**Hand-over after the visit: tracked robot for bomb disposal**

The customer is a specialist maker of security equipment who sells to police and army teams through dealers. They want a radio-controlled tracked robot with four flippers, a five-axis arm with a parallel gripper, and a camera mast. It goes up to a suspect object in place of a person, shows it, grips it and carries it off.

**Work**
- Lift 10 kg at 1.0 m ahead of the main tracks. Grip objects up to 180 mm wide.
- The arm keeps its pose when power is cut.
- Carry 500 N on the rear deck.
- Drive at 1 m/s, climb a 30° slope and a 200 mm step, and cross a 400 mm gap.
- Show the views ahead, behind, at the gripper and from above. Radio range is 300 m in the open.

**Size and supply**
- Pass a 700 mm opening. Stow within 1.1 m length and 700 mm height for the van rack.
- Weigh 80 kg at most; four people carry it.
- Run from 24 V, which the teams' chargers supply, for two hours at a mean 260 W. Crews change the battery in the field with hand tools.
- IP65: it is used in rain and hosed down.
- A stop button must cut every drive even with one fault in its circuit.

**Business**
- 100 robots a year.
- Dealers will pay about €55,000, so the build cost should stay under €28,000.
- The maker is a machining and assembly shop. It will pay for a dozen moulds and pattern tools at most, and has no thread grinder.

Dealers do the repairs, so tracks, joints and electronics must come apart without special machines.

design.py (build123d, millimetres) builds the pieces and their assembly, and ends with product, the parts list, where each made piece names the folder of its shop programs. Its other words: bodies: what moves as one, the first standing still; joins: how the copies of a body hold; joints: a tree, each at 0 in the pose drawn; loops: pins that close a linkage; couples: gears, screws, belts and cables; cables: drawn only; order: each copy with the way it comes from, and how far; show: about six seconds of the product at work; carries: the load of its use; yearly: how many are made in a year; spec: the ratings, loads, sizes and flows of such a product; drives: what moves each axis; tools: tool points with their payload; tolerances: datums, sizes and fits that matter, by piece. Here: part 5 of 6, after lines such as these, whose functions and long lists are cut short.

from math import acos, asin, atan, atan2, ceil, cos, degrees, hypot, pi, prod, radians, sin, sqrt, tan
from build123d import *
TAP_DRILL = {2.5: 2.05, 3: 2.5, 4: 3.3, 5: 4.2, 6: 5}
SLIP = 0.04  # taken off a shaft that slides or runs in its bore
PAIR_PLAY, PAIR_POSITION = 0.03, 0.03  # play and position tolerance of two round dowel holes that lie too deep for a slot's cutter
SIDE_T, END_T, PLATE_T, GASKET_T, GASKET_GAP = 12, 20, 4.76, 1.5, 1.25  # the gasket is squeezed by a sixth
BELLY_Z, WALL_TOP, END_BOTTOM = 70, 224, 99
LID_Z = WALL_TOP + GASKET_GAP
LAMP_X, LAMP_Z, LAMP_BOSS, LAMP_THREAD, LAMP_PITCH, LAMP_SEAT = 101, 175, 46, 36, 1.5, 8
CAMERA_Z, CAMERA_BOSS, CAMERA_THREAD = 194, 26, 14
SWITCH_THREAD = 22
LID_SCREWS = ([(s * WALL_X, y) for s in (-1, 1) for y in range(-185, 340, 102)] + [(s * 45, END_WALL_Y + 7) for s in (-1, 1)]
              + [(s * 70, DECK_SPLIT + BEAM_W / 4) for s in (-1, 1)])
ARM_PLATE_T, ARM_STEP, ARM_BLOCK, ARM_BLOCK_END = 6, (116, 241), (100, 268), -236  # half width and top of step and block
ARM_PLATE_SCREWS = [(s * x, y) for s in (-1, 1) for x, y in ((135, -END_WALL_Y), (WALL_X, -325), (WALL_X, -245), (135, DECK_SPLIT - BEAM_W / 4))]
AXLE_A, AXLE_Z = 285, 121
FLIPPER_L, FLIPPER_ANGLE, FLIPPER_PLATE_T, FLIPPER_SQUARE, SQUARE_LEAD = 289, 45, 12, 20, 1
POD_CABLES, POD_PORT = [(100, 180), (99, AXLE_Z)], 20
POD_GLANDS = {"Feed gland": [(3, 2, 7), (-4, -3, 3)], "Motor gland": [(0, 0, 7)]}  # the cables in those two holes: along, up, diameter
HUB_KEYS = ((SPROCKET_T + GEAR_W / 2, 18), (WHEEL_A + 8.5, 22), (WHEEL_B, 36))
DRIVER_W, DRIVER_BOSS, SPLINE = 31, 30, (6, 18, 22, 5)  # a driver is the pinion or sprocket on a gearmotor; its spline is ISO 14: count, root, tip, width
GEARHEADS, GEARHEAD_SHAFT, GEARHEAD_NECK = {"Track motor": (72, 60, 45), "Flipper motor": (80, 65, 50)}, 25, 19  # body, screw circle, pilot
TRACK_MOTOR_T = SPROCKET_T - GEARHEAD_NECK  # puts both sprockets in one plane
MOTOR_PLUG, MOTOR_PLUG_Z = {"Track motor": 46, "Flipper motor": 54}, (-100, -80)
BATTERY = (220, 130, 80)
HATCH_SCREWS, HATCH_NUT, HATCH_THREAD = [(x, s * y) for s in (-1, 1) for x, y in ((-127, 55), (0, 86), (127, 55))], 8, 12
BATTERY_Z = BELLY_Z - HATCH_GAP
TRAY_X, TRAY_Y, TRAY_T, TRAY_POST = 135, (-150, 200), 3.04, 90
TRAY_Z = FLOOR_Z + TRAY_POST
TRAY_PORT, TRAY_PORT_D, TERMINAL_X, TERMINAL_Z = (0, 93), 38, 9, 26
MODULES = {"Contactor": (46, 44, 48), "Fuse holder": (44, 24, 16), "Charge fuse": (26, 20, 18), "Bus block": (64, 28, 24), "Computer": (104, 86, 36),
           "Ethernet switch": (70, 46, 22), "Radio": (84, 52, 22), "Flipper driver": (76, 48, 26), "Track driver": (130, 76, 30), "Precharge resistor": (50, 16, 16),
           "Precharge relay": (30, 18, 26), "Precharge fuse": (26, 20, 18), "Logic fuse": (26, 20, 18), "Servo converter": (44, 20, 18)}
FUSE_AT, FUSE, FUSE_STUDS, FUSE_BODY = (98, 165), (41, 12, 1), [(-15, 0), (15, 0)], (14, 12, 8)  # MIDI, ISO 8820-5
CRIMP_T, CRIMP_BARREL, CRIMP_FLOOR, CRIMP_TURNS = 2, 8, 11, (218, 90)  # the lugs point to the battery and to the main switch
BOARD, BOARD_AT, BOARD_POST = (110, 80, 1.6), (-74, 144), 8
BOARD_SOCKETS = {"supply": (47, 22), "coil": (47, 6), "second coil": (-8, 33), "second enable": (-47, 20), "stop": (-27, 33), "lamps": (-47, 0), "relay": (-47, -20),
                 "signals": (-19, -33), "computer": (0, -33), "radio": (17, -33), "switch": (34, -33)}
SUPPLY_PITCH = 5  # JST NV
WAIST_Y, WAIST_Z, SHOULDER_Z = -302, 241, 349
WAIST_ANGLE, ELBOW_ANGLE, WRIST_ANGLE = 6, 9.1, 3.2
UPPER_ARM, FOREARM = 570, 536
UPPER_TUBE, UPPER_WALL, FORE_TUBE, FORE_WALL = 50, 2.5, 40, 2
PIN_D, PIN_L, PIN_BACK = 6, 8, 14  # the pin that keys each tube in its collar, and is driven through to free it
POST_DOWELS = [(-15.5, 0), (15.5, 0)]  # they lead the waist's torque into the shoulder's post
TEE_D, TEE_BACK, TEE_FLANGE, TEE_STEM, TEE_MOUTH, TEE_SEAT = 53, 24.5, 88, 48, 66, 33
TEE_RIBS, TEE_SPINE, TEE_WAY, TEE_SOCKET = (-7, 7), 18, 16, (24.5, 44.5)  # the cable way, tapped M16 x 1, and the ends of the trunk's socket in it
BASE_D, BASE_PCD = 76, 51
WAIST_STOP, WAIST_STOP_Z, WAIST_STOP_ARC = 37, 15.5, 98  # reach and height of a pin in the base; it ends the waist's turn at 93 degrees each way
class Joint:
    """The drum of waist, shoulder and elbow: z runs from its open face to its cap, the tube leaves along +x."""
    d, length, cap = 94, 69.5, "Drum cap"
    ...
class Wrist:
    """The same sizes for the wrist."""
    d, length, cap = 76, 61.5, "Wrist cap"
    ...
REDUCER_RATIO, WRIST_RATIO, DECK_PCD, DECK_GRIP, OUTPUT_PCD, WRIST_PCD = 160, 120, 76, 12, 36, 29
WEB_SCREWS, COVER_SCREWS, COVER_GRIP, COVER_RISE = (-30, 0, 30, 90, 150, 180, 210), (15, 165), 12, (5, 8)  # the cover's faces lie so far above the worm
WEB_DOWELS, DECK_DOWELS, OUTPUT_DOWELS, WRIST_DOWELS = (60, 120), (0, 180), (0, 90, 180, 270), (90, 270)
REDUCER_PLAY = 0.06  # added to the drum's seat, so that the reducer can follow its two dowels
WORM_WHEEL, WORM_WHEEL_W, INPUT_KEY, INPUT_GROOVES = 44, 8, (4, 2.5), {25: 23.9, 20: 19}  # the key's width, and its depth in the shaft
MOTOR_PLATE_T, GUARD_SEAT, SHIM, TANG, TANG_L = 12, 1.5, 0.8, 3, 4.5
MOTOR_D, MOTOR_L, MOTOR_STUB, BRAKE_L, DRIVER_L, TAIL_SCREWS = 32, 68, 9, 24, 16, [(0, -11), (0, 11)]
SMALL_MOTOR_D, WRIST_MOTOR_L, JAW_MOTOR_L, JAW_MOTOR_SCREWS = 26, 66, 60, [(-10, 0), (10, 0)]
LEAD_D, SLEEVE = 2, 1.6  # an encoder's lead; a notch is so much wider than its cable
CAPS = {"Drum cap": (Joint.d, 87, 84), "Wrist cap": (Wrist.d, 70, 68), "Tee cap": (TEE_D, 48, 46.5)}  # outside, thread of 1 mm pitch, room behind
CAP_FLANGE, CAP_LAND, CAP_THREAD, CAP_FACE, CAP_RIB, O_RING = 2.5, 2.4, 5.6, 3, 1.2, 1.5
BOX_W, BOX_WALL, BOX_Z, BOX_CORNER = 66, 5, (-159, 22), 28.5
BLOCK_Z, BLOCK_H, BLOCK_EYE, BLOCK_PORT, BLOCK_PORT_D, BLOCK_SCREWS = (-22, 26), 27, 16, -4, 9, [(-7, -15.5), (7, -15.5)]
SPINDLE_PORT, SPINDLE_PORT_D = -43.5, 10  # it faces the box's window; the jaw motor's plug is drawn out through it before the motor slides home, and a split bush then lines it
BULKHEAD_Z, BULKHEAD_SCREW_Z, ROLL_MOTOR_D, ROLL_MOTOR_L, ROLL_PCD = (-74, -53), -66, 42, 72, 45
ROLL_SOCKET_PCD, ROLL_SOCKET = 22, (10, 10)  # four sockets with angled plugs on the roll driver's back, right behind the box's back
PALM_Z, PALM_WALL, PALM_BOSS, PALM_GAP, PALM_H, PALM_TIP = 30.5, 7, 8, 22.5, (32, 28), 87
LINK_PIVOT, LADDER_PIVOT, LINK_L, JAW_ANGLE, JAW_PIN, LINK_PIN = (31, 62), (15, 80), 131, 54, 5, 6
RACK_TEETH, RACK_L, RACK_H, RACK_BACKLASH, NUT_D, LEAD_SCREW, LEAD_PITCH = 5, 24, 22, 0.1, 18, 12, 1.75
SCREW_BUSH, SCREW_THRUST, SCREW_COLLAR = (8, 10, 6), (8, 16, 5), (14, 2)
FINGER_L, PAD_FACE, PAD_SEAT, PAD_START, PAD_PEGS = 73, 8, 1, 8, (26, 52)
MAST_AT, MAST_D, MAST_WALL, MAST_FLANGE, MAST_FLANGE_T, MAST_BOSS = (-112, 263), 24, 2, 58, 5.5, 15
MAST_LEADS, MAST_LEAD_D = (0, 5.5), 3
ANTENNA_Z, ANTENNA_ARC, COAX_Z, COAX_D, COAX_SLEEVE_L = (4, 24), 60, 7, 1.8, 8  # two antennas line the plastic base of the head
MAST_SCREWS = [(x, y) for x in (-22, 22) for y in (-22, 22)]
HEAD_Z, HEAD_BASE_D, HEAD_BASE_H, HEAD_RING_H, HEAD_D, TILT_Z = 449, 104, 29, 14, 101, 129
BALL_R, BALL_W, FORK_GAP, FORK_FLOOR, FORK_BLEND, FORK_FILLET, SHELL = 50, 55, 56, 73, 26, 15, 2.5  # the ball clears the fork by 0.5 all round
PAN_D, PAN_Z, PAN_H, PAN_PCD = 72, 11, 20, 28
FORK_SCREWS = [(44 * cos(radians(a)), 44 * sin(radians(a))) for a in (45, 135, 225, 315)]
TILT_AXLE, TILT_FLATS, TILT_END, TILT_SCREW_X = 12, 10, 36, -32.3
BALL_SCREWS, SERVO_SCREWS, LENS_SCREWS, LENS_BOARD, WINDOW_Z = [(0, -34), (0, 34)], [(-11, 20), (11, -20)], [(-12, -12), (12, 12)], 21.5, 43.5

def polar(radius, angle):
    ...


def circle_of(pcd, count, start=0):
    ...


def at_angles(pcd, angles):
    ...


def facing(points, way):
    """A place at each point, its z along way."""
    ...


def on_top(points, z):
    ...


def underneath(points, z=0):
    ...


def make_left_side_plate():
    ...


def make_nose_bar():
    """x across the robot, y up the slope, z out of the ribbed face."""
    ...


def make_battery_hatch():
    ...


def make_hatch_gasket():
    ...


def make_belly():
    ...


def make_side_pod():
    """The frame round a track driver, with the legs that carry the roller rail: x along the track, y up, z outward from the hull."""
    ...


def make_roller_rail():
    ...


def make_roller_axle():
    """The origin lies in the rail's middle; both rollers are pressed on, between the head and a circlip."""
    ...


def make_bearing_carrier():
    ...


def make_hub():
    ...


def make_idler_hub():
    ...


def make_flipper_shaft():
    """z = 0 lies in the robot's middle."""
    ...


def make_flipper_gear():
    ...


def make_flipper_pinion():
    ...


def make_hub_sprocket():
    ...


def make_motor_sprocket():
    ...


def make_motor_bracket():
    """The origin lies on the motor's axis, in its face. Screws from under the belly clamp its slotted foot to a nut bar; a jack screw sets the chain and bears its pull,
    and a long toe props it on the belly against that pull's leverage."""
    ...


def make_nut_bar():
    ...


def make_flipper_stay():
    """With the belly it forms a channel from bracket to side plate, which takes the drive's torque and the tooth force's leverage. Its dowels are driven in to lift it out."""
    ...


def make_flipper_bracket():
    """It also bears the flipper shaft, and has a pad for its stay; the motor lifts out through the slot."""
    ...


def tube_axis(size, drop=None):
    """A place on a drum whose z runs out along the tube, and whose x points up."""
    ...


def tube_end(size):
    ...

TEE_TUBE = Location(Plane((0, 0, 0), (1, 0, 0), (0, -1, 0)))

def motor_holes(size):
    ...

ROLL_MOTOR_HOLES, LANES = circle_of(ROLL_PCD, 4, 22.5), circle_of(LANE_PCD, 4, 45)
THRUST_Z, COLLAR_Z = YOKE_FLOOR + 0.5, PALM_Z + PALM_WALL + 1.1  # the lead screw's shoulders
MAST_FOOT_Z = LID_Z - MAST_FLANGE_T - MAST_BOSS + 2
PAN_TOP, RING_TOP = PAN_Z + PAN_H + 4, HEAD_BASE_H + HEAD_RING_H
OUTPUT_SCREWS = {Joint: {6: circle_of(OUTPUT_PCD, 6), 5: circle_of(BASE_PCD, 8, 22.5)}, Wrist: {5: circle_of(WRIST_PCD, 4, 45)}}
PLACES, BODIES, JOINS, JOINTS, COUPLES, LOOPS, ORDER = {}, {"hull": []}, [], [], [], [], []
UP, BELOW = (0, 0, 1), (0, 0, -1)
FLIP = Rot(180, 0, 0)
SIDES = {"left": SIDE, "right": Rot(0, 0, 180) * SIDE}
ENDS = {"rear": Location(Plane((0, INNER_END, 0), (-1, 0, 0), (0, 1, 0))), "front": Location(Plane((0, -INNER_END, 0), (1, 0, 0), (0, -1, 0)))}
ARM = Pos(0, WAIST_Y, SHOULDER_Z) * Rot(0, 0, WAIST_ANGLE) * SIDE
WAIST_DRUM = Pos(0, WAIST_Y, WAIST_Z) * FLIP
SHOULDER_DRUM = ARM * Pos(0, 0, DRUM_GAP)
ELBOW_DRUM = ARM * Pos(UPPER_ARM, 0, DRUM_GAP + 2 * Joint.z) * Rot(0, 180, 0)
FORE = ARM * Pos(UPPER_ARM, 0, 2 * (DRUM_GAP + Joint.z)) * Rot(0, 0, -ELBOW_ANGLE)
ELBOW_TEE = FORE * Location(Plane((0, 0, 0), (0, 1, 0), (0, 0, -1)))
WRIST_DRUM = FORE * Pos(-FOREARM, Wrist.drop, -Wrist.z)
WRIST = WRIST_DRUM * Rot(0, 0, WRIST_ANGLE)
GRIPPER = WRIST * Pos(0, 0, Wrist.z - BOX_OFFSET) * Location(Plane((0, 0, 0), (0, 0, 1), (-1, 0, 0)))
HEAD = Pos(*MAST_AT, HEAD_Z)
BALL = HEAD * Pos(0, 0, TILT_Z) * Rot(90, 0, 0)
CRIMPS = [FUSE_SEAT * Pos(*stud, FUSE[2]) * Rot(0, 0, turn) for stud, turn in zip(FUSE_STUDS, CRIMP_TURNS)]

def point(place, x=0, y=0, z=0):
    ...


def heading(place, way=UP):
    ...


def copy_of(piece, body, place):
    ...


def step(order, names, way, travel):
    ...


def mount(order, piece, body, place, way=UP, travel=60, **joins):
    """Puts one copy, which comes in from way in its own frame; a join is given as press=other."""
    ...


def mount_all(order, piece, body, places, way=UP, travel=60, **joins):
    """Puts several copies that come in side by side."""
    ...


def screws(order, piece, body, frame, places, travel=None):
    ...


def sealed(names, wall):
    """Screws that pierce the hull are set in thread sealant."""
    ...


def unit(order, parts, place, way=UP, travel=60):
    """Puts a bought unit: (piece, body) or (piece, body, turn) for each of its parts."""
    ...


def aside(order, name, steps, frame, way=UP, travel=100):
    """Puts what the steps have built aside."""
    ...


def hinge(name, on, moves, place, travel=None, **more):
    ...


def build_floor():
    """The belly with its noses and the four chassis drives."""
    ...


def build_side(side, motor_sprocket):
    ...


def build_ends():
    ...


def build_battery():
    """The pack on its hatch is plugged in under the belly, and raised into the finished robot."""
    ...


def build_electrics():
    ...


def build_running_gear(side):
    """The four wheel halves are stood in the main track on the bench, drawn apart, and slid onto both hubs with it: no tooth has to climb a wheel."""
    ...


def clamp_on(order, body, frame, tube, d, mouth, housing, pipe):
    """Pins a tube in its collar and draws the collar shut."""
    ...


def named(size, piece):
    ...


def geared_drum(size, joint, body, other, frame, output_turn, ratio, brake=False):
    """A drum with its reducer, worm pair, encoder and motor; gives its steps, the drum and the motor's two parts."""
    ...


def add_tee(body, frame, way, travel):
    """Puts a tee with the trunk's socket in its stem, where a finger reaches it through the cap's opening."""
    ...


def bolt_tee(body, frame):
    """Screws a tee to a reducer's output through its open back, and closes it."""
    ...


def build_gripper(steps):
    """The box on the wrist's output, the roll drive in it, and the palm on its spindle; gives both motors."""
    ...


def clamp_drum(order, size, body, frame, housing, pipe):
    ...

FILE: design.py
def build_arm():
    steps, base_steps, motors, turned_base = [], [], {}, Pos(0, WAIST_Y, WAIST_Z + Joint.output_l) * Rot(0, 0, WAIST_ANGLE)
    hinge("waist", "hull", "turret", turned_base, [-90 - WAIST_ANGLE, 90 - WAIST_ANGLE], after={"shoulder": 60, "elbow": 90})
    hinge("shoulder", "turret", "upper arm", ARM, [0, 180], after={"front flippers": -FLIPPER_ANGLE, "elbow": 170})
    hinge("elbow", "upper arm", "forearm", ELBOW_TEE, [0, 170])
    hinge("wrist", "forearm", "gripper", WRIST, [-90 - WRIST_ANGLE, 90 - WRIST_ANGLE], after={"elbow": 90})
    hinge("wrist roll", "gripper", "palm", GRIPPER, [-90, 90])
    deck = Pos(0, WAIST_Y, WALL_TOP)
    mount(steps, "Arm plate", "hull", deck)
    waist, _, motors["waist"] = geared_drum(Joint, "waist", "hull", "turret", WAIST_DRUM, -WAIST_ANGLE, REDUCER_RATIO)
    aside(steps, "waist drum", waist, deck, BELOW, 50)
    sealed(screws(steps, "Cap screw M4x20", "hull", deck, on_top(circle_of(DECK_PCD, 8, 22.5), WAIST_Z + DECK_GRIP - WALL_TOP), 45), "Arm plate-1")
    base = mount(base_steps, "Waist base", "turret", turned_base)
    mount(base_steps, "Hard pin 6x16", "turret", turned_base * facing([(0, WAIST_STOP, WAIST_STOP_Z)], (0, -1, 0))[0], BELOW, 20, press=base)
    mount_all(base_steps, "Dowel 6x16", "turret", [ARM * TEE_TUBE * p for p in on_top(POST_DOWELS, TEE_SEAT - 8)], BELOW, 20, press=base)
    aside(steps, "waist base", base_steps, turned_base, UP, 30)
    screws(steps, "Cap screw M5x35", "turret", turned_base, on_top(circle_of(BASE_PCD, 8, 22.5), 27), 50)
    aside(ORDER, "waist", steps, deck, UP, 80)
    screws(ORDER, "Countersunk screw M5x16", "hull", Pos(), on_top(ARM_PLATE_SCREWS, WALL_TOP + ARM_PLATE_T))
    post = add_tee("turret", ARM, (0, 1, 0), 50)
    clamp_on(ORDER, "turret", ARM, TEE_TUBE, TEE_STEM, TEE_MOUTH, post, base)

    steps, shoulder, motors["shoulder"] = geared_drum(Joint, "shoulder", "upper arm", "turret", SHOULDER_DRUM, 0, REDUCER_RATIO, True)
    tube = mount(steps, "Upper arm tube", "upper arm", SHOULDER_DRUM * tube_axis(Joint) * Pos(0, 0, tube_end(Joint)), UP, 130)
    clamp_drum(steps, Joint, "upper arm", SHOULDER_DRUM, shoulder, tube)
    elbow_steps, elbow, motors["elbow"] = geared_drum(Joint, "elbow", "upper arm", "forearm", ELBOW_DRUM, ELBOW_ANGLE - 90, -REDUCER_RATIO, True)
    aside(steps, "elbow drum", elbow_steps, ARM, (1, 0, 0), 130)
    clamp_drum(steps, Joint, "upper arm", ELBOW_DRUM, elbow, tube)
    aside(ORDER, "upper arm", steps, ARM, UP, 40)
    bolt_tee("turret", ARM)

    root = add_tee("forearm", ELBOW_TEE, BELOW, 30)
    bolt_tee("forearm", ELBOW_TEE)
    steps, wrist, motors["wrist"] = geared_drum(Wrist, "wrist", "forearm", "gripper", WRIST_DRUM, WRIST_ANGLE, WRIST_RATIO)
    motors.update(build_gripper(steps))
    tube = mount(steps, "Forearm tube", "forearm", ELBOW_TEE * TEE_TUBE * Pos(0, 0, TEE_SEAT), BELOW, 90)
    clamp_drum(steps, Wrist, "forearm", WRIST_DRUM, wrist, tube)
    aside(ORDER, "forearm", steps, FORE, (-1, 0, 0), 50)
    clamp_on(ORDER, "forearm", ELBOW_TEE, TEE_TUBE, TEE_STEM, TEE_MOUTH, root, tube)
    return motors


def build_head():
    """The camera ball in its fork, on the pan servo and its base; gives the steps and both servos."""
    steps, ball, swivel, shell = [], [], [], []
    front = mount(ball, "Ball front", "camera", BALL)
    mount(ball, "Camera window", "camera", BALL * Pos(0, 0, WINDOW_Z), UP, 10, glue=front)
    mount(ball, "Mast camera", "camera", BALL * Pos(0, 0, LENS_BOARD), BELOW, 50)
    screws(ball, "Tapping screw 2.9x9.5", "camera", BALL, underneath(LENS_SCREWS, LENS_BOARD), 40)
    tilt = [copy_of("Tilt servo", "camera", BALL), copy_of("Tilt axle", "fork", HEAD * Pos(0, 0, TILT_Z))]
    step(ball, tilt, heading(BALL, BELOW), 30)
    screws(ball, "Tapping screw 2.9x9.5", "camera", BALL, underneath(SERVO_SCREWS, 11.5), 40)
    mount(ball, "Ball back", "camera", BALL * Rot(0, 180, 0), UP, 30)
    screws(ball, "Tapping screw 2.9x13", "camera", BALL, underneath(BALL_SCREWS, -4), 55)
    mount(steps, "Camera fork", "fork", HEAD)
    aside(steps, "camera ball", ball, HEAD, (0, 1, 0), 110)
    screws(steps, "Cap screw M3x12", "fork", HEAD, underneath([(TILT_SCREW_X, 0)], TILT_Z - 11), 100)
    pan = unit(swivel, [("Pan servo", "hull"), ("Pan output", "fork")], HEAD * Pos(0, 0, PAN_Z))
    mount(swivel, "Pan ring", "fork", HEAD, UP, 20)
    screws(swivel, "Cap screw M3x12", "fork", HEAD, on_top(circle_of(PAN_PCD, 4, 45), RING_TOP))
    aside(steps, "pan drive", swivel, HEAD, BELOW, 20)
    screws(steps, "Tapping screw 2.9x16", "fork", HEAD, underneath(FORK_SCREWS, PAN_TOP), 45)
    base = mount(shell, "Head base", "hull", HEAD)
    mount_all(shell, "Antenna", "hull", [HEAD * Rot(0, 0, a) for a in (-90, 90)], UP, 30, glue=base)
    aside(steps, "head base", shell, HEAD, BELOW, 30)
    hinge("camera pan", "hull", "fork", HEAD, [-120, 120])
    hinge("camera tilt", "fork", "camera", BALL * Rot(0, 90, 0), [-90, 90])
    return steps, {"camera pan": pan, "camera tilt": tilt}


def build_lid():
    steps, lid = [], Pos(0, 0, LID_Z)
    foot = lid * Pos(*MAST_AT) * FLIP
    mount(steps, "Lid", "hull", lid)
    flange = mount(steps, "Mast flange", "hull", foot, UP, 20)
    mount(steps, "Mast grommet", "hull", foot * Pos(0, 0, MAST_FLANGE_T + MAST_BOSS), UP, 10, press=flange)
    sealed(screws(steps, "Button screw M4x10", "hull", foot, on_top(MAST_SCREWS, MAST_FLANGE_T)), "Lid-1")
    tube = mount(steps, "Mast tube", "hull", Pos(*MAST_AT, MAST_FOOT_Z), UP, 40, glue=flange)
    screws(steps, "Set screw M5x6", "hull", foot, facing([(MAST_D / 2 + 6, 0, MAST_FLANGE_T + MAST_BOSS - 8)], (1, 0, 0)))
    head, servos = build_head()
    top = mount(steps, "Mast flange", "hull", HEAD * Pos(0, 0, -MAST_FLANGE_T), UP, 30, glue=tube)
    mount(steps, "Mast gland", "hull", HEAD * Pos(0, 0, MAST_BOSS), UP, 10, press=top)
    screws(steps, "Set screw M5x6", "hull", HEAD, facing([(MAST_D / 2 + 6, 0, MAST_BOSS - 8)], (1, 0, 0)))
    for s in (-1, 1):
        mount(steps, "Aerial sleeve", "hull", HEAD * facing([(0, s * (MAST_D / 2 - MAST_WALL), COAX_Z)], (0, s, 0))[0], UP, 12, glue=top)
    aside(steps, "camera head", head, HEAD, UP, 30)
    screws(steps, "Button screw M4x25", "hull", HEAD, underneath(MAST_SCREWS, -MAST_FLANGE_T))
    mount(ORDER, "Lid gasket", "hull", Pos(0, 0, WALL_TOP), UP, 20)
    aside(ORDER, "lid", steps, lid, UP, 40)
    screws(ORDER, "Countersunk screw M4x12", "hull", lid, on_top(LID_SCREWS, PLATE_T))
    return servos

def bed_in_sealant():
    """The hull's screwed seams; only lid, hatch and pod covers, which are opened, have gaskets."""
    sides, ends, noses = ("Left side plate-1", "Right side plate-1"), ("Front plate-1", "Rear plate-1"), ("Nose bar-1", "Nose bar-2")
    seams = [(side, other) for side in sides for other in ("Belly-1", "Arm plate-1", "Deck beam-1", *ends, *noses)]
    seams += [*zip(ends, noses), *(("Belly-1", nose) for nose in noses), ("Lid-1", "Mast flange-1"), *(("Arm plate-1", other) for other in (ends[0], "Deck beam-1", "Reducer-1"))]
    seams += [(side, f"Side pod-{k + 1}") for k, side in enumerate(sides)] + [(sides[k // 2], f"Bearing carrier-{k + 1}") for k in range(4)]
    JOINS.extend([*seam, "glue"] for seam in seams)


MOTORS = build_floor()
for hand_ in SIDES:
    build_side(hand_, MOTORS[hand_][2])
build_ends()
build_electrics()
for hand_ in SIDES:
    build_running_gear(hand_)
MOTORS.update(build_lid())
MOTORS.update(build_arm())
build_battery()
bed_in_sealant()

# ---------------------------------------------------------------- pieces
ALU, ALU_HARD, CAST, STEEL, STAINLESS, BRONZE = "aluminium 6061-T6", "aluminium 7075-T6", "aluminium A356", "alloy steel 42CrMo4", "stainless steel 303", "phosphor bronze"
GREY, GLOSS, GREY_PLASTIC, BLACK_PLASTIC, RUBBER = "#3b3b3c paint", "#2c2c2d paint", "#3b3b3c plastic", "#19191a plastic", "#111112 rubber"


def made(material, finish, *names):
    return {name: {"folder": name.lower().replace(" ", "_"), "material": material, "finish": finish} for name in names}


def bought(what, grams, finish="steel", material="steel", threads=(), **more):
    return {"bought": what, "grams": grams, "finish": finish, "material": material, **({"threads": list(threads)} if threads else {}), **more}


def female(size, points, z0, z1):
    return [{"male": False, "d": size, "pitch": round(size - TAP_DRILL[size], 2), "from": [x, y, z0], "to": [x, y, z1]} for x, y in points]


def fine(male, d, z0, z1, x=0, y=0, pitch=1):
    return [{"male": male, "d": d, "pitch": pitch, "from": [x, y, z0], "to": [x, y, z1]}]


def cap_threads(name, face, way):
    return fine(False, CAPS[name][1], face - way * CAP_LAND, face - way * (CAP_LAND + CAP_THREAD))


def reducer_threads(size):
    """Those of the case, and those of the output."""
    deck = female(4, circle_of(DECK_PCD, 8, 22.5), 0, 11) if size is Joint else []
    return (female(size.web_screw, at_angles(size.web_pcd, WEB_SCREWS), size.unit_l, size.unit_l - 11) + deck,
            [t for screw, points in OUTPUT_SCREWS[size].items() for t in female(screw, points, -size.output_l, 10 - size.output_l)])


STANDARDS = {"Cap screw": "ISO4762", "Countersunk screw": "ISO10642", "Button screw": "ISO7380", "Set screw": "ISO4026", "Tapping screw": "TAPPING"}
TRACK_MOTOR = "planetary gear motor 72 mm, brushless 24 V 400 W, 25:1, 5 kN radial load, with holding brake and encoder"
FLIPPER_MOTOR = "planetary gear motor 80 mm, brushless 24 V 150 W, 531:1, 120 N m, 7 kN radial load, with slip clutch, holding brake and absolute encoder"
REDUCER = ("flangeless strain wave reducer size 25, 160:1, hollow input, 140 N m steady, 229 repeated, 408 momentary; "
           "sealed crossed-roller output bearing, C0 15.1 kN, 468 N m static tilt")
WRIST_REDUCER = "flangeless strain wave reducer size 17, 120:1, hollow input, 51 N m steady, 70 repeated, 112 momentary; sealed crossed-roller output bearing"
JOINT_MOTOR = "brushless motor 32 mm, 24 V 100 W, 6000 rpm, with Hall sensors and rear shaft"
BRAKE = "spring-applied electromagnetic brake 24 V 4 W, 0.2 N m"
WRIST_MOTOR = "brushless motor 26 mm, 24 V 30 W, 4400 rpm, with CAN driver and a 5 A fuse in its feed-through"
JAW_MOTOR = "planetary gear motor 26 mm, brushless 24 V 30 W, 104:1, with shaft seal, encoder and current-sensing CAN driver"
ROLL_MOTOR = ("planetary gear motor 42 mm, brushless 24 V 12 W, 45 mN m/A, 936:1, 15 N m steady, 22 momentary, with a slip clutch set to 18 N m, "
              "absolute output encoder, CAN driver, 12 V outlet and a 3 A fuse in its feed-through")
PAN_SERVO, TILT_SERVO = "hollow-shaft pan servo IP67, 12 V 5 W, 1 N m", "through-axle tilt servo IP67, 12 V 3 W, 0.4 N m"
THRUST_BEARING = "stainless thrust ball bearing F8-16M, {}x{}x{}".format(*SCREW_THRUST)
GEARHEAD_HOLES = {name: female(6, circle_of(pcd, 4, 45), 0, -14) for name, (_, pcd, _) in GEARHEADS.items()}
SHAFT_END_HOLE = female(5, [(0, 0)], GEARHEAD_NECK + DRIVER_W - 0.3, GEARHEAD_NECK + DRIVER_W - 13.3)
PIECES = {
    **made(ALU, GREY, "Left side plate", "Right side plate", "Front plate", "Rear plate", "Nose bar", "Belly", "Battery hatch", "Lid", "Arm plate", "Side pod", "Pod cover", "Roller rail", "Tension block",
           "Gripper box", "Box cover", "Box front", "Box back", "Camera block", "Mast flange"),
    **made(ALU, GLOSS, "Drum cap", "Wrist cap", "Tee cap", "Upper arm tube", "Forearm tube", "Mast tube"),
    **made(ALU, "aluminium", "Deck beam", "Bearing carrier", "Motor bracket", "Flipper bracket", "Flipper stay", "Cable tube", "Wrist cable tube", "Motor plate", "Wrist motor plate", "Bulkhead", "Tray", "Shelf"),
    **made(ALU, "#19191a paint", "Wheel spacer"),
    **made(ALU_HARD, GREY, "Flipper plate", "Waist base", "Palm", "Drive link", "Ladder link", "Finger"),
    **made(ALU_HARD, "#3b3b3c anodised aluminium", "Hub", "Idler hub", "Roll spindle", "Yoke"),
    **made(CAST, GLOSS, "Joint drum", "Wrist drum", "Joint tee"),
    **made("aluminium 5052-H32", "aluminium", "Battery strap"),
    **made(STEEL, "blackened steel", "Flipper gear", "Flipper pinion", "Hub sprocket", "Motor sprocket"),
    **made(STEEL, "polished steel", "Joint worm", "Wrist worm"),  # the flanks are polished after hardening in place of thread grinding
    **made(STEEL, "nickel", "Flipper shaft"),
    **made("mild steel S235", "zinc steel", "Nut bar"),
    **made(STAINLESS, "stainless steel", "Hub cap", "Roller axle", "Axle sleeve", "Tip sleeve"),
    **made("stainless steel 420", "blackened steel", "Lead screw", "Rack", "Sector"),
    **made(BRONZE, "bronze", "Joint wheel", "Wrist wheel", "Lead nut"),
    **made("brass C360", "copper", "Lamp bezel"),
    **made("PA6-GF30", GREY_PLASTIC, "Drive wheel", "Idler wheel", "Tip wheel", "Track guide"),
    **made("acetal (POM)", BLACK_PLASTIC, "Roller"),
    **made("rubber NR", RUBBER, "Main track", "Flipper track"),
    **made("rubber EPDM", RUBBER, "Lid gasket"),
    **made("foam", RUBBER, "Pod gasket", "Hatch gasket"),  # closed-cell EPDM
    **made("TPU", "#dcea0c plastic", "Finger pad"),
    **made("PA12", GREY_PLASTIC, "Head base", "Pan ring", "Camera fork", "Ball front", "Ball back"),
    **made("PA12", "white plastic", "Gear cover", "Wrist gear cover", "Worm guard", "Wrist worm guard"),
    **made("FR4", "green", "Power board"),
    **{name: {"bought": f"{STANDARDS[name.rsplit(' ', 1)[0]]} {name.rsplit(' ', 1)[1]}", "finish": "stainless steel" if name.endswith(("M6x65", "M6x40")) else "blackened steel"}
       for name in PLACES if " screw " in name and name.rsplit(" ", 1)[0] in STANDARDS},
    **{f"Bearing {number} {which}": {"bought": f"BEARING {number}"} for number in ("6900", "6902", "686", "688", "6805") for which in ("inner", "outer")},  # all with two rubber seals
    **{f"Bearing {number} {which}": bought(f"sealed ball bearing {number}-2RS", grams * share) for number, grams in (("6008", 190), ("6807", 28)) for which, share in (("inner", 0.3), ("outer", 0.7))},
    "Thrust bearing": bought(THRUST_BEARING, 2.4, "stainless steel"),
    "Thrust bearing shaft washer": bought(THRUST_BEARING, 1.6, "stainless steel"),
    **{name: bought(f"parallel key DIN 6885 A {name[4:]}", round(prod(map(float, name[4:].split("x"))) * 0.007)) for name in PLACES if name.startswith("Key ")},
    "Sprocket key": bought(f"parallel key DIN 6885 AB 8x7x{HUB_KEYS[0][1]}", 7.5),
    "Square key": bought(f"parallel key DIN 6885 B 4x4x{WORM_WHEEL_W}", 1),
    **{f"Circlip {d}": bought(f"circlip DIN 471 {d}", grams, "blackened steel", "spring steel", flexible=True) for d, grams in ((10, 0.4), (20, 1.3), (25, 2), (35, 4), (40, 6))},
    **{name: {"bought": f"ISO2338 {name[6:]}"} for name in PLACES if name.startswith("Dowel ")},
    **{name: bought(f"hardened stainless dowel pin ISO 8734 C1 {name[9:]}", round(int(name[9]) ** 2 * int(name[11:]) * 0.006, 1), "stainless steel", "hardened stainless steel")
       for name in PLACES if name.startswith("Hard pin ")},
    **{name + " O-ring": {"bought": f"ORING {thread + 1 - 1.6 * O_RING:g}x{O_RING}"} for name, (_, thread, _) in CAPS.items()},
    **{name: bought(f"radial shaft seal {size}", grams, "black rubber", "rubber NBR") for name, size, grams in
       (("Hub seal", "45x68x7", 18), ("Shaft seal", "25x32x4", 2), ("Spindle seal", "35x47x5", 5))},
    "Tube pin": {"bought": f"ISO2338 {PIN_D}x{PIN_L}", "finish": "blackened steel"},
    "Nut M6": {"bought": "ISO4032 M6", "finish": "stainless steel"},
    "Washer M6": bought("large washer ISO 7093 6.4x18x1.6", 2.8, "stainless steel"),
    "Worm shim": bought("shim ring 13x15.8x0.8", 0.4),
    "Wrist worm shim": bought("shim ring 10x12.8x0.8", 0.3),
    "Bearing spacer": bought("spacer ring 15x19x3", 2.5, "stainless steel"),
    "End washer": bought("mudguard washer 5.3x25x1.5", 5),
    "Shaft bush": bought("wrapped PTFE-lined bronze plain bearing 25x28x20, for an f7 shaft", 19, "bronze", "bronze"),
    "Bracket bush": bought("wrapped PTFE-lined bronze plain bearing 25x28x10, for an f7 shaft", 9, "bronze", "bronze"),
    "Thrust washer": bought("PTFE-lined bronze thrust washer 25.5x39x1", 5, "bronze", "bronze"),
    "Screw bush": bought("sintered bronze flanged bush 8x10x7", 2, "bronze", "bronze"),
    **{name: bought(f"split cable bush {d + 0.1:g}x{d + SLEEVE:g}x{length}", 0.2, BLACK_PLASTIC, "PA6") for name, d, length in
       (("Cable sleeve", Joint.trunk, MOTOR_PLATE_T), ("Wrist cable sleeve", Wrist.trunk, MOTOR_PLATE_T), ("Lead sleeve", LEAD_D, MOTOR_PLATE_T), ("Aerial sleeve", COAX_D, COAX_SLEEVE_L))},
    **{name: bought(f"push-in cable bush {size}", grams, BLACK_PLASTIC, "PA6") for name, size, grams in
       (("Port sleeve", "6.5x9x14", 0.5), ("Mast grommet", "15x18x5", 1))},
    "Spindle sleeve": bought("split cable bush 7x10x3.5", 0.2, BLACK_PLASTIC, "PA6"),
    "Mast gland": bought("slit two-hole sealing plug 18 mm for 3 mm cables", 1, "black rubber", "rubber EPDM"),
    "Feed gland": bought("slit two-hole sealing plug 20 mm for 7 and 3 mm cables", 3, "black rubber", "rubber EPDM"),
    "Motor gland": bought("slit sealing plug 20 mm for a 7 mm cable", 3, "black rubber", "rubber EPDM"),
    "Trunk socket": bought("keyed hybrid panel socket M16x1 for a 9 mm plug: 2 x 15 A, CAN and coax", 16, "nickel", "brass", fine(True, TEE_WAY, TEE_SEAT, TEE_SOCKET[0])),
    "Hatch nut": bought("blind press-in nut M5 with knurled shank", 6, "stainless steel", "stainless steel", female(5, [(0, 0)], 0, HATCH_THREAD)),
    "Battery pad": bought("self-adhesive foam strip 200x56x3", 5, "black rubber", "foam"),
    "Drive chain": bought("roller chain ISO 606 08B-1, 38 links with a connecting link", 335),
    "Tray post": bought("hexagon spacer M4x90, female both ends", 13, "aluminium", "aluminium", female(4, [(0, 0)], 0, 12) + female(4, [(0, 0)], TRAY_POST, TRAY_POST - 12)),
    "Post spacer": bought("spacer ring 4.3x10x3", 0.5, "aluminium", "aluminium"),
    "Board post": bought("hexagon spacer M3x8, male and female", 2, "brass", "brass", female(3, [(0, 0)], BOARD_POST, BOARD_POST - 6) + fine(True, 3, 0, -5, pitch=0.5)),
    "Track motor": bought(TRACK_MOTOR, 2900, "#19191a paint", threads=GEARHEAD_HOLES["Track motor"]),
    "Track motor shaft": bought(TRACK_MOTOR, 220, threads=SHAFT_END_HOLE),
    "Flipper motor": bought(FLIPPER_MOTOR, 2800, "#19191a paint", threads=GEARHEAD_HOLES["Flipper motor"]),
    "Flipper motor shaft": bought(FLIPPER_MOTOR, 220, threads=SHAFT_END_HOLE),
    "Reducer": bought(REDUCER, 620, threads=reducer_threads(Joint)[0]),
    "Reducer output": bought(REDUCER, 340, threads=reducer_threads(Joint)[1]),
    "Wave generator": bought(REDUCER, 290),
    "Wrist reducer": bought(WRIST_REDUCER, 260, threads=reducer_threads(Wrist)[0]),
    "Wrist reducer output": bought(WRIST_REDUCER, 120, threads=reducer_threads(Wrist)[1]),
    "Wrist wave generator": bought(WRIST_REDUCER, 130),
    "Joint motor": bought(JOINT_MOTOR, 240, "#19191a paint", threads=female(3, motor_holes(Joint), 0, 7) + female(2.5, TAIL_SCREWS, MOTOR_L, MOTOR_L - 7)),
    "Joint motor shaft": bought(JOINT_MOTOR, 19),
    "Brake": bought(BRAKE, 84),
    "Brake hub": bought(BRAKE, 6),
    "Joint driver": bought("round CAN servo driver 24 V 10 A", 25, "#1f5a2e plastic", "aluminium"),
    **{named(size, "Encoder board"): bought(f"absolute magnetic ring encoder 5 V, 17 bit, read head {size.input_d + 18} mm", 4, "#1f5a2e plastic", "FR4") for size in (Joint, Wrist)},
    **{named(size, "Encoder magnet"): bought(f"magnet ring {size.hollow - 1}x{size.input_d - 1} for a ring encoder", grams, "blackened steel") for size, grams in ((Joint, 6), (Wrist, 4))},
    "Wrist motor": bought(WRIST_MOTOR, 160, "#19191a paint", threads=female(2.5, motor_holes(Wrist), 0, 7)),
    "Wrist motor shaft": bought(WRIST_MOTOR, 9),
    "Jaw motor": bought(JAW_MOTOR, 170, "#19191a paint", threads=female(2.5, JAW_MOTOR_SCREWS, 0, 7)),
    "Jaw motor shaft": bought(JAW_MOTOR, 9),
    "Roll motor": bought(ROLL_MOTOR, 520, "#19191a paint", threads=female(3, ROLL_MOTOR_HOLES, 0, -8)),
    "Roll motor shaft": bought(ROLL_MOTOR, 20),
    "Pan servo": bought(PAN_SERVO, 150, "#19191a paint", "aluminium", female(4, MAST_SCREWS, 0, 12)),
    "Pan output": bought(PAN_SERVO, 25, "aluminium", "aluminium", female(3, circle_of(PAN_PCD, 4, 45), PAN_H + 4, PAN_H - 3)),
    "Tilt servo": bought(TILT_SERVO, 60, "#19191a paint", "aluminium"),
    "Tilt axle": bought(TILT_SERVO, 20, "#19191a paint", "aluminium", female(3, [(TILT_SCREW_X, 0)], -TILT_FLATS / 2, TILT_FLATS / 2)),
    "Mast camera": bought("potted 1080p board camera IP67, 12 V 2 W with M12 lens", 25, BLACK_PLASTIC, "FR4"),
    "Camera window": bought("tinted optical glass 37x1.5", 4, "#333335 plastic", "glass"),
    "Drive camera": bought("sealed 1080p micro camera 12 V 2 W, M14x1 barrel", 12, "#58585a paint", "aluminium", fine(True, CAMERA_THREAD, 0, -10)),
    "Gripper camera": bought("sealed 1080p bullet camera 14 mm, 12 V 2 W", 10, "#050505 plastic", "aluminium"),
    "Gripper lamp": bought("sealed LED spot 14 mm, 12 V 1 W", 8, "#050505 plastic", "aluminium"),
    "Headlamp": bought("LED lamp insert with reflector, 12 V 5 W", 30, "chrome", "aluminium"),
    "Lamp glass": bought("toughened glass 34.2x3 with edge seal", 7, "clear", "glass"),
    "Stop button": bought("emergency stop button M22x1, IP65, 24 V 6 A, two normally closed contacts, positive opening", 60, "#c0281e plastic", "PA6", fine(True, SWITCH_THREAD, 0, -42)),
    "Main switch": bought("battery isolator switch M22x1, IP65, 24 V 100 A, 250 A for a minute", 90, BLACK_PLASTIC, "PA6", fine(True, SWITCH_THREAD, 0, -42)),
    "Charge socket": bought("capped charging socket M16x1, IP67, 30 V 5 A", 25, threads=fine(True, 16, 0, -22)),
    "Vent": bought("membrane vent plug M12x1, IP67", 4, BLACK_PLASTIC, "PA6", fine(True, 12, 0, -10)),
    "Tether socket": bought("capped Ethernet socket M12x1, IP67", 18, threads=fine(True, 12, 0, -20)),
    "Antenna": bought("self-adhesive foil dipole antenna 2.4 GHz", 1, BLACK_PLASTIC, "PET"),
    "Battery": bought("lithium-ion battery 24 V 22 Ah of power cells, 150 A for 10 s, with protection board, cell balancing and thermistor", 4000, "#2458a6 plastic", "ABS"),
    "Battery plug": bought("keyed two-pole battery plug, 8 mm pins, 150 A", 30, "#c0281e plastic", "PA6"),
    "Contactor": bought("DC contactor 24 V 100 A, 250 A for a minute, with mirror contact, coil 24 V 4 W", 190, BLACK_PLASTIC, "PA6"),
    "Precharge resistor": bought("aluminium-clad resistor 4.7 ohm 50 W", 32, "brass", "aluminium"),
    "Precharge relay": bought("flange-mount relay 24 V 10 A, normally open, coil 24 V 0.7 W", 30, BLACK_PLASTIC, "PA6"),
    "Precharge fuse": bought("blade fuse 2 A in a covered holder with an M5 input stud", 16, BLACK_PLASTIC, "PA6"),
    "Logic fuse": bought("blade fuse 7.5 A in a covered holder with an M5 input stud", 16, BLACK_PLASTIC, "PA6"),
    "Servo converter": bought("potted DC converter 24 V to 12 V, 2 A", 35, "#19191a paint", "aluminium"),
    "Fuse holder": bought("MIDI fuse holder with M5 inserts, 32 V 125 A", 30, BLACK_PLASTIC, "PA6", female(5, FUSE_STUDS, MODULES["Fuse holder"][2], MODULES["Fuse holder"][2] - 11)),
    "Main fuse": bought("MIDI bolt-down fuse 32 V 125 A", 7, "steel", "copper"),
    "Cable lug": bought("tinned crimp lug 16 mm2, M5", 4, "steel", "copper"),
    "Charge fuse": bought("blade fuse 7.5 A in a covered holder", 12, BLACK_PLASTIC, "PA6"),
    "Bus block": bought("two-pole distribution block 150 A with six blade fuses: 50, 50, 25, 15, 5 and 2 A", 120, "#c0281e plastic", "PA6"),
    "Computer": bought("fanless Linux controller 12 V 15 W with CAN, video encoder, inertial sensor, and servo outlets on a supply inlet of their own", 420, "aluminium", "aluminium"),
    "Ethernet switch": bought("five-port Ethernet switch 5 V 2 W", 90, "#19191a paint", "aluminium"),
    "Radio": bought("video and data radio 2.4 GHz with two aerial ports, 12 V 8 W", 160, "aluminium", "aluminium"),
    "Flipper driver": bought("CAN servo driver 24 V 15 A with brake output", 140, "#2458a6 paint", "aluminium"),
    "Track driver": bought("CAN servo driver 24 V 50 A with brake output", 360, "#2458a6 paint", "aluminium"),
}
for name_, threads_ in {
    **{named(size, "Joint drum"): cap_threads(size.cap, size.length, 1) for size in (Joint, Wrist)},
    "Joint tee": cap_threads("Tee cap", -TEE_BACK, -1) + [{"male": False, "d": TEE_WAY, "pitch": 1, "from": point(TEE_TUBE, z=TEE_SEAT), "to": point(TEE_TUBE, z=TEE_SOCKET[0])}],
    **{name: fine(True, thread, -CAP_LAND, -CAP_LAND - CAP_THREAD) for name, (_, thread, _) in CAPS.items()},
    "Lamp bezel": fine(True, LAMP_THREAD, 0, 4.8, pitch=LAMP_PITCH),
    "Front plate": [t for x in (-LAMP_X, LAMP_X) for t in fine(False, LAMP_THREAD, END_T, LAMP_SEAT + 3, x, LAMP_Z, LAMP_PITCH)],
    "Lead screw": fine(True, LEAD_SCREW, COLLAR_Z + SCREW_COLLAR[1] + 3, THRUST_Z, pitch=LEAD_PITCH),
    "Lead nut": [{"male": False, "d": LEAD_SCREW, "pitch": LEAD_PITCH, "from": [0, -NUT_D / 2, 0], "to": [0, NUT_D / 2, 0]}],
}.items():
    PIECES[name_]["threads"] = threads_

# ---------------------------------------------------------------- cables
# Rails
#   24 V battery, 125 A: battery - plug - 125 A fuse - main switch - rear contactor; the minus goes straight to the bus block (16 mm2, thin wall).
#     All drives at their peak and the logic take 90 + 20 + 12.7 + 2.5 = 125 A for seconds, of the battery's 150
#   24 V charging, 5 A: socket - 7.5 A fuse - battery, whose own board guards and balances the cells
#   24 V drives: rear contactor - front contactor - bus block - drivers, fused at 50 A for each track, 25 A for the flippers and 15 A for the arm.
#   12 V servos, 0.7 A: bus block with its 2 A fuse - converter - the computer's servo outlets, which have no link to its own supply. A stop cuts them with the drives
#   24 V precharge, 5 A for 25 ms: the front contactor's input - 16 mm2 link - 2 A fuse - relay - 4.7 ohm - the bus block's 5 A fuse.
#     The rear contactor closes, the relay charges the drivers, the front contactor closes, and the relay opens again. A shorted bus blows the 2 A fuse
#   24 V coils: the stop button has two contacts on a four-core lead. One feeds the rear contactor, the other the front contactor and the relay, so either cuts
#     every way to the drives, and the brakes fall. Each coil has its own switch on the power board. The computer starts only if both mirror contacts
#     had opened, and if the drivers stay dead until it closes the relay
#   24 V logic, 4 A: the rear contactor's live terminal - 16 mm2 link - 7.5 A fuse - power board with its 5 A fuse - bus block. It stays on in a stop, and so does the video
#   12 V, 3.3 A: power board - computer, radio and headlamps; the computer feeds the cameras of hull and mast
#   5 V, 1 A: power board - Ethernet switch. Each encoder has 5 V from its own driver
#   Plugs that are alike on the power board carry the same supply: JST NV for the 24 V inlet, XH for the 24 V coils, VH for 12 V, PH for 5 V, and Micro-Fit for the headlamps
# Drives; all drivers hang on the computer's CAN bus
#   track motors, 2 x 20 A rated and 45 A for seconds, with brake and encoder: a track driver in each pod, by a 2 x 4 mm2 feed and a hybrid motor cable
#   flipper motors, 2 x 10 A peak, with brake and absolute encoder: a flipper driver each on the tray, by a hybrid motor cable
#   waist, shoulder and elbow motors, limited to 3 A each to spare their reducers: a joint driver plugged on each motor's tail, which also switches the brake of
#     shoulder and elbow, and reads the joint's own angle from the ring encoder by its lead
#   wrist and jaw motors, 1.5 A peak each: drivers built in, on the trunk; the wrist's reads the wrist encoder
#   roll motor: its built-in driver stops at 0.65 A, which is 15 N m at the spindle, against 0.05 A idle; the clutch slips at 18 N m
#   the trunk links the arm's drivers: loose FEP cores in a braid, 2 x 1 mm2, a CAN pair and a 1.1 mm coax for video. It parts in each tee and at each driver,
#     by plugs of 9 mm that pass the joints' hollows. Past the wrist's 5 A fuse it has 2 x 0.5 mm2, and past the roll's 3 A fuse 2 x 0.25 mm2
#   gripper camera, lamp and jaw motor: keyed 6 mm plugs, beside the trunk's on the back of the roll motor's driver
#   pan servo, tilt servo and mast camera: two leads up the mast, beside the antennas' two. The tilt servo's has six 0.6 mm cores round a 1.1 mm coax,
#     and two of them are the camera's own supply, which stays on in a stop
RED, BLACK, DATA = "#c0281e plastic", "black rubber", "#8a8a8c plastic"


def run(body, frame, *corners):
    return [(body, Vector(*point(frame, *corner))) for corner in corners]


def cable(d, finish, stations):
    """A cable that runs straight from station to station, and round each corner at a little over three diameters."""
    ways = [(b - a).normalized() for (_, a), (_, b) in zip(stations, stations[1:])]
    through = [(*stations[0], ways[0])]
    for (body, at), before, after in zip(stations[1:], ways, ways[1:]):
        reach = 3.15 * d * tan(radians(before.get_angle(after)) / 2)
        through += [(body, at - before * reach, before), (body, at + after * reach, after)] if reach > 0.5 else [(body, at, after)]
    through.append((*stations[-1], ways[-1]))
    return {"d": d, "finish": finish, "through": [[body, [round(v, 2) for v in at], [round(v, 3) for v in way]] for body, at, way in through]}


def in_hull(d, finish, *corners):
    return cable(d, finish, run("hull", Pos(), *corners))


def to_driver(size, body, frame, way, notch, end):
    """From the drum's room along a way, and through a notch of the motor plate as far as end."""
    return run(body, frame, *way[:2]) + run(body, frame * tube_axis(size), (*notch, way[2]), (*notch, end))


def through_drum(size, body, frame, brake=False):
    """The trunk from the reducer's hollow, under the cap and through its clip, to the driver."""
    return run(body, frame, (0, 0, size.unit_l)) + to_driver(size, body, frame, size.trunk_way, size.notch, driver_x(size, brake))


def driver_x(size, brake):
    return size.plate_x + MOTOR_PLATE_T + (MOTOR_L + brake * BRAKE_L if size is Joint else WRIST_MOTOR_L - 10)


def encoder_lead(size, body, frame, brake=False):
    return cable(LEAD_D, DATA, to_driver(size, body, frame, size.lead_way, size.lead_notch, driver_x(size, brake)))


def service_loop(size, body, frame, start, length, turn):
    """The trunk leaves a driver and coils up in the tube, so that it can be plugged in before the tube goes on."""
    r, first, count = hypot(*size.notch), degrees(atan2(*size.notch[::-1])), round(turn / 45)
    along = [start + 30, *(start + 35 + length * k / count for k in range(1, count)), start + 40 + length]
    return run(body, frame * tube_axis(size), (*size.notch, start), *((*polar(r, first + turn * k / count), x) for k, x in enumerate(along)))

def hull_cables():
    terminal, tray = (BATTERY[1] / 2 + 8, BATTERY_Z + TERMINAL_Z), TRAY_Z + TRAY_T
    slack = lambda s: [(s * TERMINAL_X, *terminal), *((s * x, TRAY_PORT[1], z) for x, z in ((TERMINAL_X, terminal[1]), (70, terminal[1]), (70, 140), (TERMINAL_X, 140)))]  # lets the plug out under the belly
    low, plug = tray + 14, tray + BOARD_POST + BOARD[2] + 4
    socket = lambda name: (BOARD_AT[0] + BOARD_SOCKETS[name][0], BOARD_AT[1] + BOARD_SOCKETS[name][1], plug)
    (mast_x, mast_y), (supply_x, supply_y, _) = MAST_AT, socket("supply")
    plus_y, minus_y = supply_y - SUPPLY_PITCH / 2, supply_y + SUPPLY_PITCH / 2
    flipper_plug, aerial = AXLE_Z + MOTOR_PLUG["Flipper motor"], lambda s: [(mast_x, mast_y + s * y, z) for y, z in ((5, 198), (5, HEAD_Z + COAX_Z), (HEAD_BASE_D / 2 - SHELL - 0.6, HEAD_Z + COAX_Z))]
    (feed_a, feed_z), (can_a, can_z) = ((POD_CABLES[0][0] + x, POD_CABLES[0][1] + y) for x, y, _ in POD_GLANDS["Feed gland"])
    fuse_in, fuse_out = (point(lug, CRIMP_FLOOR, 0, CRIMP_BARREL / 2) for lug in CRIMPS)
    return [
        in_hull(6, RED, *slack(-1), (-TERMINAL_X, TRAY_PORT[1], fuse_in[2]), fuse_in),  # battery - fuse
        in_hull(6, BLACK, *slack(1), (TERMINAL_X, TRAY_PORT[1], 184), (34, TRAY_PORT[1], 184)),  # battery - bus block
        in_hull(6, RED, fuse_out, (fuse_out[0], 200, fuse_out[2]), (LAMP_X + 5, 326, LAMP_Z + 3)),  # fuse - main switch
        in_hull(6, RED, (LAMP_X - 5, 326, LAMP_Z), (LAMP_X - 5, 285, 181), (53, 285, 190)),  # main switch - rear contactor
        in_hull(6, RED, (18, 263, 190), (18, 187, 190)),  # rear contactor - front contactor
        in_hull(6, RED, (6, 187, 182), (6, 204, 182)),  # front contactor's input - precharge fuse - relay - resistor - bus block
        in_hull(2.5, RED, (-13, 214, 182), (-35, 214, 182)),
        in_hull(2.5, RED, (-58, 223, 180), (-58, 260, 180)),
        in_hull(2.5, RED, (-26, 260, 180), (-26, 234, 180), (-26, 234, 211), (-11, 170, 211), (-11, 122, 211), (37, 101, 211), (37, 101, tray + 24)),
        in_hull(2.5, BLACK, socket("relay"), (*socket("relay")[:2], 191), (-133, 140, 191), (-133, 198, 187), (-65, 210, 187)),  # the relay's coil
        in_hull(2, DATA, (12, 263, 208), (12, 187, 208)),  # the mirror contacts, in series to the computer
        in_hull(2, DATA, (3, 143, 197), (3, 36, 197), (-16, 36, 197)),
        in_hull(6, RED, (39, 143, low), (39, 114, low)),  # front contactor - bus block
        in_hull(3.5, RED, (63, 335, 125), (63, 316, 125), (63, 316, 202), (104, 215, 202), (104, 131, 202), (104, 131, tray + 18)),  # charge socket - its fuse
        in_hull(3.5, RED, (88.8, 136, tray + 18), (88.8, 136, tray + 30), (88.8, 160, tray + 30), (88.8, 160, tray + 17)),  # charge fuse - the battery's end of the main fuse
        in_hull(3.5, BLACK, (57, 335, 125), (57, 316, 125), (57, 316, 206), (57, 108, 206), (57, 108, tray + 24)),  # charge socket - bus block
        in_hull(6, RED, (53, 272, 183), (75, 272, 183)),  # rear contactor's live terminal - logic fuse
        in_hull(3, RED, (82, 258, 182), (82, 246, 182), (-5, 246, 182), (-48, 242, 207), (-48, plus_y, 207), (supply_x, plus_y, 207), (supply_x, plus_y, plug)),  # logic fuse and bus block - power board
        in_hull(3, BLACK, (40, 108, tray + 24), (40, 108, 204), (-6, 130, 204), (-6, minus_y, 204), (supply_x, minus_y, 204), (supply_x, minus_y, plug)),
        in_hull(3, BLACK, socket("coil"), (-1, socket("coil")[1], plug)),
        in_hull(3, BLACK, socket("second coil"), (*socket("second coil")[:2], 200), (-60, 290, 200), (7, 290, 200)),
        in_hull(3, DATA, socket("second enable"), (*socket("second enable")[:2], 200), (-117, 70, 200), (-117, 48, 196)),
        in_hull(4, BLACK, socket("stop"), (-LAMP_X, 326, LAMP_Z)),
        in_hull(4, BLACK, socket("computer"), (socket("computer")[0], 48, plug)),
        in_hull(3, DATA, socket("signals"), (socket("signals")[0], 48, plug)),
        in_hull(3, BLACK, socket("radio"), (socket("radio")[0], 58, plug), (0, 58, plug + 6), (0, -15, plug + 6), (28, -15, plug)),
        in_hull(3, BLACK, socket("switch"), (socket("switch")[0], 68, plug), (10, 68, plug - 4), (18, 50, plug - 4), (35, 50, plug - 4)),
        in_hull(3, BLACK, socket("lamps"), (-141, socket("lamps")[1], plug), (-141, 100, 200), (-141, -270, 200), (-LAMP_X - 4, -315, LAMP_Z), (-LAMP_X - 4, -336, LAMP_Z)),
        in_hull(3, BLACK, (5 - LAMP_X, -336, LAMP_Z), (5 - LAMP_X, -322, LAMP_Z), (-55, -322, 156), (55, -322, 156), (LAMP_X - 5, -322, LAMP_Z), (LAMP_X - 5, -336, LAMP_Z)),
        in_hull(7, BLACK, (98, feed_a, feed_z), (183, feed_a, feed_z), (183, 45, low - 4)),  # bus block - left track driver
        in_hull(7, BLACK, (46, 94, tray + 24), (46, 94, 215), (-105, -72, 215), (-126, -feed_a, feed_z), (-183, -feed_a, feed_z), (-183, -45, low - 4)),  # bus block - right track driver
        *(cable(7, BLACK, run("hull", frame, (45, AXLE_Z, 183), (POD_CABLES[1][0], AXLE_Z, 183), (POD_CABLES[1][0], AXLE_Z, TRACK_MOTOR_T + MOTOR_PLUG_Z[1]))) for frame in SIDES.values()),
        in_hull(5, BLACK, (66, 98, tray + 24), (66, 98, 208), (66, -52, 208), (66, -80, low), (66, -94, low)),  # bus block - flipper drivers
        in_hull(5, BLACK, (27, -104, low), (-27, -104, low)),
        in_hull(2.5, BLACK, (76, 96, tray + 24), (76, 96, tray + 34), (76, 74, tray + 34), (76, 74, tray + 18)),  # bus block - servo converter - computer's servo outlets
        in_hull(2.5, BLACK, (48, 66, low), (30, 66, low), (4, 42, low), (-16, 42, low)),
        in_hull(6, BLACK, (-42, -142, low), (-42, -165, low), (-42, -195, flipper_plug), (-42, -215.8, flipper_plug)),  # front flipper motor
        in_hull(6, BLACK, (103, -132, 188), (139, -132, 188), (139, -40, 205), (139, 170, 205), (139, 223.8, flipper_plug), (52, 223.8, flipper_plug)),  # rear flipper motor
        in_hull(3, DATA, (-50, -38, low), (-50, -94, low)),  # CAN bus
        in_hull(3, DATA, (-27, -132, low), (27, -132, low)),
        in_hull(3, DATA, (-103, -100, can_z), (-125, -can_a, can_z), (-171, -can_a, can_z), (-171, -45, 165)),
        in_hull(3, DATA, (103, -104, can_z), (126, -104, can_z), (126, can_a, can_z), (171, can_a, can_z), (171, 45, 165)),
        in_hull(4, DATA, (35, 24, low), (-16, 24, low)),  # Ethernet
        in_hull(4, DATA, (90, 12, low), (90, -4, low)),
        in_hull(4, DATA, (-38, 337, 125), (-38, 318, 125), (-38, 318, 214), (-38, 130, 214), (48, 48, 205), (48, 48, tray + 22)),  # tether - Ethernet switch
        in_hull(COAX_D, BLACK, (40, -20, tray + 22), (40, -20, 208), (-96, 75, 208), (-96, 200, 208), (mast_x, 235, 198), *aerial(-1)),  # radio - antennas
        in_hull(COAX_D, BLACK, (46, -20, tray + 22), (46, -20, 208), (-92, 77, 208), (-92, 200, 208), (-90, 235, 198), (-90, mast_y + 5, 198), *aerial(1)),
        in_hull(2, DATA, (0, -358, CAMERA_Z), (0, -351.5, CAMERA_Z), (0, -351.5, 163), (0, -215, 163), (0, -160, 198), (-30, -70, 198), (-30, -38, 198)),  # front camera
        in_hull(2, DATA, (0, 358, CAMERA_Z), (0, 300, CAMERA_Z), (-21, 200, 198), (-21, 48, 194)),  # rear camera
        in_hull(5, BLACK, (86, 98, tray + 24), (86, 98, 214), (86, -120, 214), (129, -175, 181.5), (129, -242, 181.5)),  # bus block - waist driver
        in_hull(3, DATA, (-70, -38, 192), (-70, -70, 203), (100, -165, 203), (121.5, -200, 181.5), (121.5, -242, 181.5)),  # computer - waist driver
        in_hull(MAST_LEAD_D, BLACK, (mast_x + MAST_LEADS[1], 48, 193), (mast_x + MAST_LEADS[1], mast_y, 193), (mast_x + MAST_LEADS[1], mast_y, HEAD_Z + PAN_Z + 6)),  # pan servo
        cable(MAST_LEAD_D, BLACK, run("hull", Pos(), (mast_x, 48, 193), (mast_x, mast_y, 193), (mast_x, mast_y, HEAD_Z))
              + run("fork", HEAD, (0, 0, RING_TOP + 12), (43.5, 0, RING_TOP + 18), (43.5, 0, TILT_Z), (0, 0, TILT_Z))),  # tilt servo
        cable(2, DATA, run("camera", BALL, (0, 0, 14), (0, 0, LENS_BOARD))),
    ]


def arm_cables():
    (face, back), tail_x, wrist_x = TEE_SOCKET, driver_x(Joint, True) + DRIVER_L, driver_x(Wrist, False) + 10
    lane, tail, eye, jaw_tail = 22.3, BULKHEAD_Z[0] - ROLL_MOTOR_L - 6, BOX_W / 2 + BLOCK_EYE, PALM_Z - PALM_BOSS - JAW_MOTOR_L
    plugged = lambda x, y: [(x * r, y * r, tail) for r in ((ROLL_SOCKET_PCD + ROLL_SOCKET[0]) / 2 / sqrt(2), lane)]  # from a socket of the roll driver into its corner's lane
    mirrored = 4 * 360 - 2 * degrees(atan2(*Joint.notch[::-1]))  # the elbow's notch lies on the other side of the tube
    return [
        cable(Joint.trunk, BLACK, through_drum(Joint, "hull", WAIST_DRUM)[::-1] + run("turret", ARM, (0, -back, 0))),
        cable(Joint.trunk, BLACK, run("turret", ARM, (0, -face, 0), (0, 0, 0)) + through_drum(Joint, "upper arm", SHOULDER_DRUM, True)),
        cable(Joint.trunk, BLACK, service_loop(Joint, "upper arm", SHOULDER_DRUM, tail_x, UPPER_ARM - 2 * tail_x - 70, mirrored) + run("upper arm", ELBOW_DRUM * tube_axis(Joint), (*Joint.notch, tail_x))),
        cable(Joint.trunk, BLACK, through_drum(Joint, "upper arm", ELBOW_DRUM, True)[::-1] + run("forearm", ELBOW_TEE, (0, 0, 0), (0, -face, 0))),
        cable(Joint.trunk, BLACK, service_loop(Wrist, "forearm", WRIST_DRUM, wrist_x, 210, 3 * 360) + run("forearm", ELBOW_TEE, (0, -back - 60, 0), (0, -back, 0))),
        cable(Wrist.trunk, BLACK, through_drum(Wrist, "forearm", WRIST_DRUM)[::-1] + run("gripper", GRIPPER, (22.5, 0, 0), (22.5, 4, -22), (lane, lane, -44), *plugged(1, 1)[::-1])),
        encoder_lead(Joint, "hull", WAIST_DRUM),
        *(encoder_lead(Joint, "upper arm", frame, True) for frame in (SHOULDER_DRUM, ELBOW_DRUM)),
        encoder_lead(Wrist, "forearm", WRIST_DRUM),
        *(cable(2, DATA, run("gripper", GRIPPER, *plugged(-s, s), (-s * lane, s * lane, -30), (0, s * 22, BLOCK_PORT - 1), (0, s * eye, BLOCK_PORT - 1), (0, s * eye, BLOCK_Z[1] - 23))) for s in (1, -1)),
        cable(2.5, BLACK, run("gripper", GRIPPER, *plugged(-1, -1), (-lane, -lane, -16), (-25.5, -5, -16))
              + run("palm", GRIPPER, (-25.5, 0, SPINDLE_PORT - 2), (6, 0, SPINDLE_PORT - 2), (6, 0, jaw_tail))),  # jaw motor, with a loop for the roll
    ]


CABLES = hull_cables() + arm_cables()


def drive(joint, motor, rated, peak, speed, brake=False):
    return {"joint": joint, "by": list(MOTORS[motor][:2]), "rated": rated, "peak": peak, "speed": speed, **({"brake": True} if brake else {})}


def dowel_pair(frame, face, register, holes, z):
    """The tolerances of two dowel holes, from the face and the register that locate their mate."""
    return {"datums": [point(frame, *face), point(frame, *register)],
            "features": [{"at": point(frame, x, y, z), "size": "H7", "position": PAIR_POSITION} for x, y in holes]}


POST_FACE, POST_MIDDLE = (0, (FORE_TUBE + TEE_STEM) / 4, TEE_MOUTH), (TEE_SEAT + TEE_MOUTH) / 2
BASE_POST = Location(Plane((0, 0, SHOULDER_Z - WAIST_Z - Joint.output_l), (0, 1, 0), BELOW))  # the tee's stem, seen from the waist base
TOLERANCES = {
    **{named(size, "Joint drum"): dowel_pair(Pos(), (0, (size.web_bore + size.web_pcd) / 4, size.unit_l), (0, (size.unit_d + REDUCER_PLAY) / 2, size.unit_l / 2),
                                            at_angles(size.web_pcd, WEB_DOWELS), size.unit_l + size.web / 2) for size in (Joint, Wrist)},
    "Joint tee": dowel_pair(TEE_TUBE, POST_FACE, (0, FORE_TUBE / 2, POST_MIDDLE), POST_DOWELS, TEE_SEAT - PIN_D),
    "Waist base": dowel_pair(BASE_POST, POST_FACE, (0, (FORE_TUBE - SLIP) / 2, POST_MIDDLE), POST_DOWELS, TEE_SEAT + PIN_D),
}

product = {
    "name": "Tracked EOD robot with four flippers and a five-axis arm",
    "yearly": 100,
    "pieces": PIECES,
    "bodies": BODIES,
    "joins": JOINS,
    "joints": JOINTS,
    "couples": COUPLES,
    "loops": LOOPS,
    "drives": [
        *(drive(f"{side} track", side, 36, 80, 560, True) for side in SIDES),
        *(drive(f"{end} flippers", end, 200, 250, 18, True) for end in ENDS),
        # The reducers' own figures. The shoulder lifts 10 kg at its steady rating within 0.9 m, and at full reach under its peak, for a lift and not for a drive.
        # The controller lays the front flippers down before the gripper passes the nose, and keeps to a crawl while the arm is out
        *(drive(joint, joint, 140, 229, 5, joint != "waist") for joint in ("waist", "shoulder", "elbow")),
        drive("wrist", "wrist", 51, 70, 5),
        drive("wrist roll", "wrist roll", 10, 15, 5),
        drive("jaws", "jaws", 40, 48, 8),
        drive("camera pan", "camera pan", 1, 1.5, 60),
        drive("camera tilt", "camera tilt", 0.4, 0.6, 60),
    ],
    "tools": [{"on": "Palm-1", "at": point(GRIPPER, 0, 0, LADDER_PIVOT[1] + LINK_L * cos(radians(JAW_ANGLE)) + FINGER_L / 2), "payload_kg": 10}],
    "carries": [{"on": ["Lid-1"], "newtons": 500}],
    "cables": CABLES,
    "order": ORDER,
    "tolerances": TOLERANCES,
    "show": [
        {"move": {"left track": 360, "right track": -360, "front flippers": -56, "rear flippers": -44, "camera pan": 50}, "seconds": 1.5},
        {"move": {"shoulder": 125, "elbow": 95, "waist": -6, "wrist": -30, "camera pan": 0, "camera tilt": 20}, "seconds": 2},
        {"move": {"jaws": 44}, "seconds": 0.8},
        {"move": {"shoulder": 85, "waist": 40, "wrist roll": 80, "camera pan": 35, "camera tilt": -10}, "seconds": 1.7},
    ],
    "spec": {"grams": 80000, "volts": 24, "watts": 260, "run_hours": 2, "ip": 65},
}


def copies(piece, shape):
    return [place * shape for place in PLACES[piece]]


if __name__ == "__main__":
    assembly = Compound(children=[
        *copies("Belly", make_belly()),  # Belly
        *copies("Battery hatch", make_battery_hatch()),  # Battery hatch
        *copies("Hatch gasket", make_hatch_gasket()),  # Hatch gasket
        *copies("Nose bar", make_nose_bar()),  # Nose bar
        *copies("Motor bracket", make_motor_bracket()),  # Motor bracket
        *copies("Nut bar", make_nut_bar()),  # Nut bar
        *copies("Motor sprocket", make_motor_sprocket()),  # Motor sprocket
        *copies("Flipper bracket", make_flipper_bracket()),  # Flipper bracket
        *copies("Flipper stay", make_flipper_stay()),  # Flipper stay
        *copies("Flipper pinion", make_flipper_pinion()),  # Flipper pinion
        *copies("Flipper shaft", make_flipper_shaft()),  # Flipper shaft
        *copies("Flipper gear", make_flipper_gear()),  # Flipper gear
        *copies("Left side plate", make_left_side_plate()),  # Left side plate
        *copies("Bearing carrier", make_bearing_carrier()),  # Bearing carrier
        *copies("Hub", make_hub()),  # Hub
        *copies("Hub sprocket", make_hub_sprocket()),  # Hub sprocket
        *copies("Idler hub", make_idler_hub()),  # Idler hub
        *copies("Side pod", make_side_pod()),  # Side pod
        *copies("Roller rail", make_roller_rail()),  # Roller rail
        *copies("Roller axle", make_roller_axle()),  # Roller axle
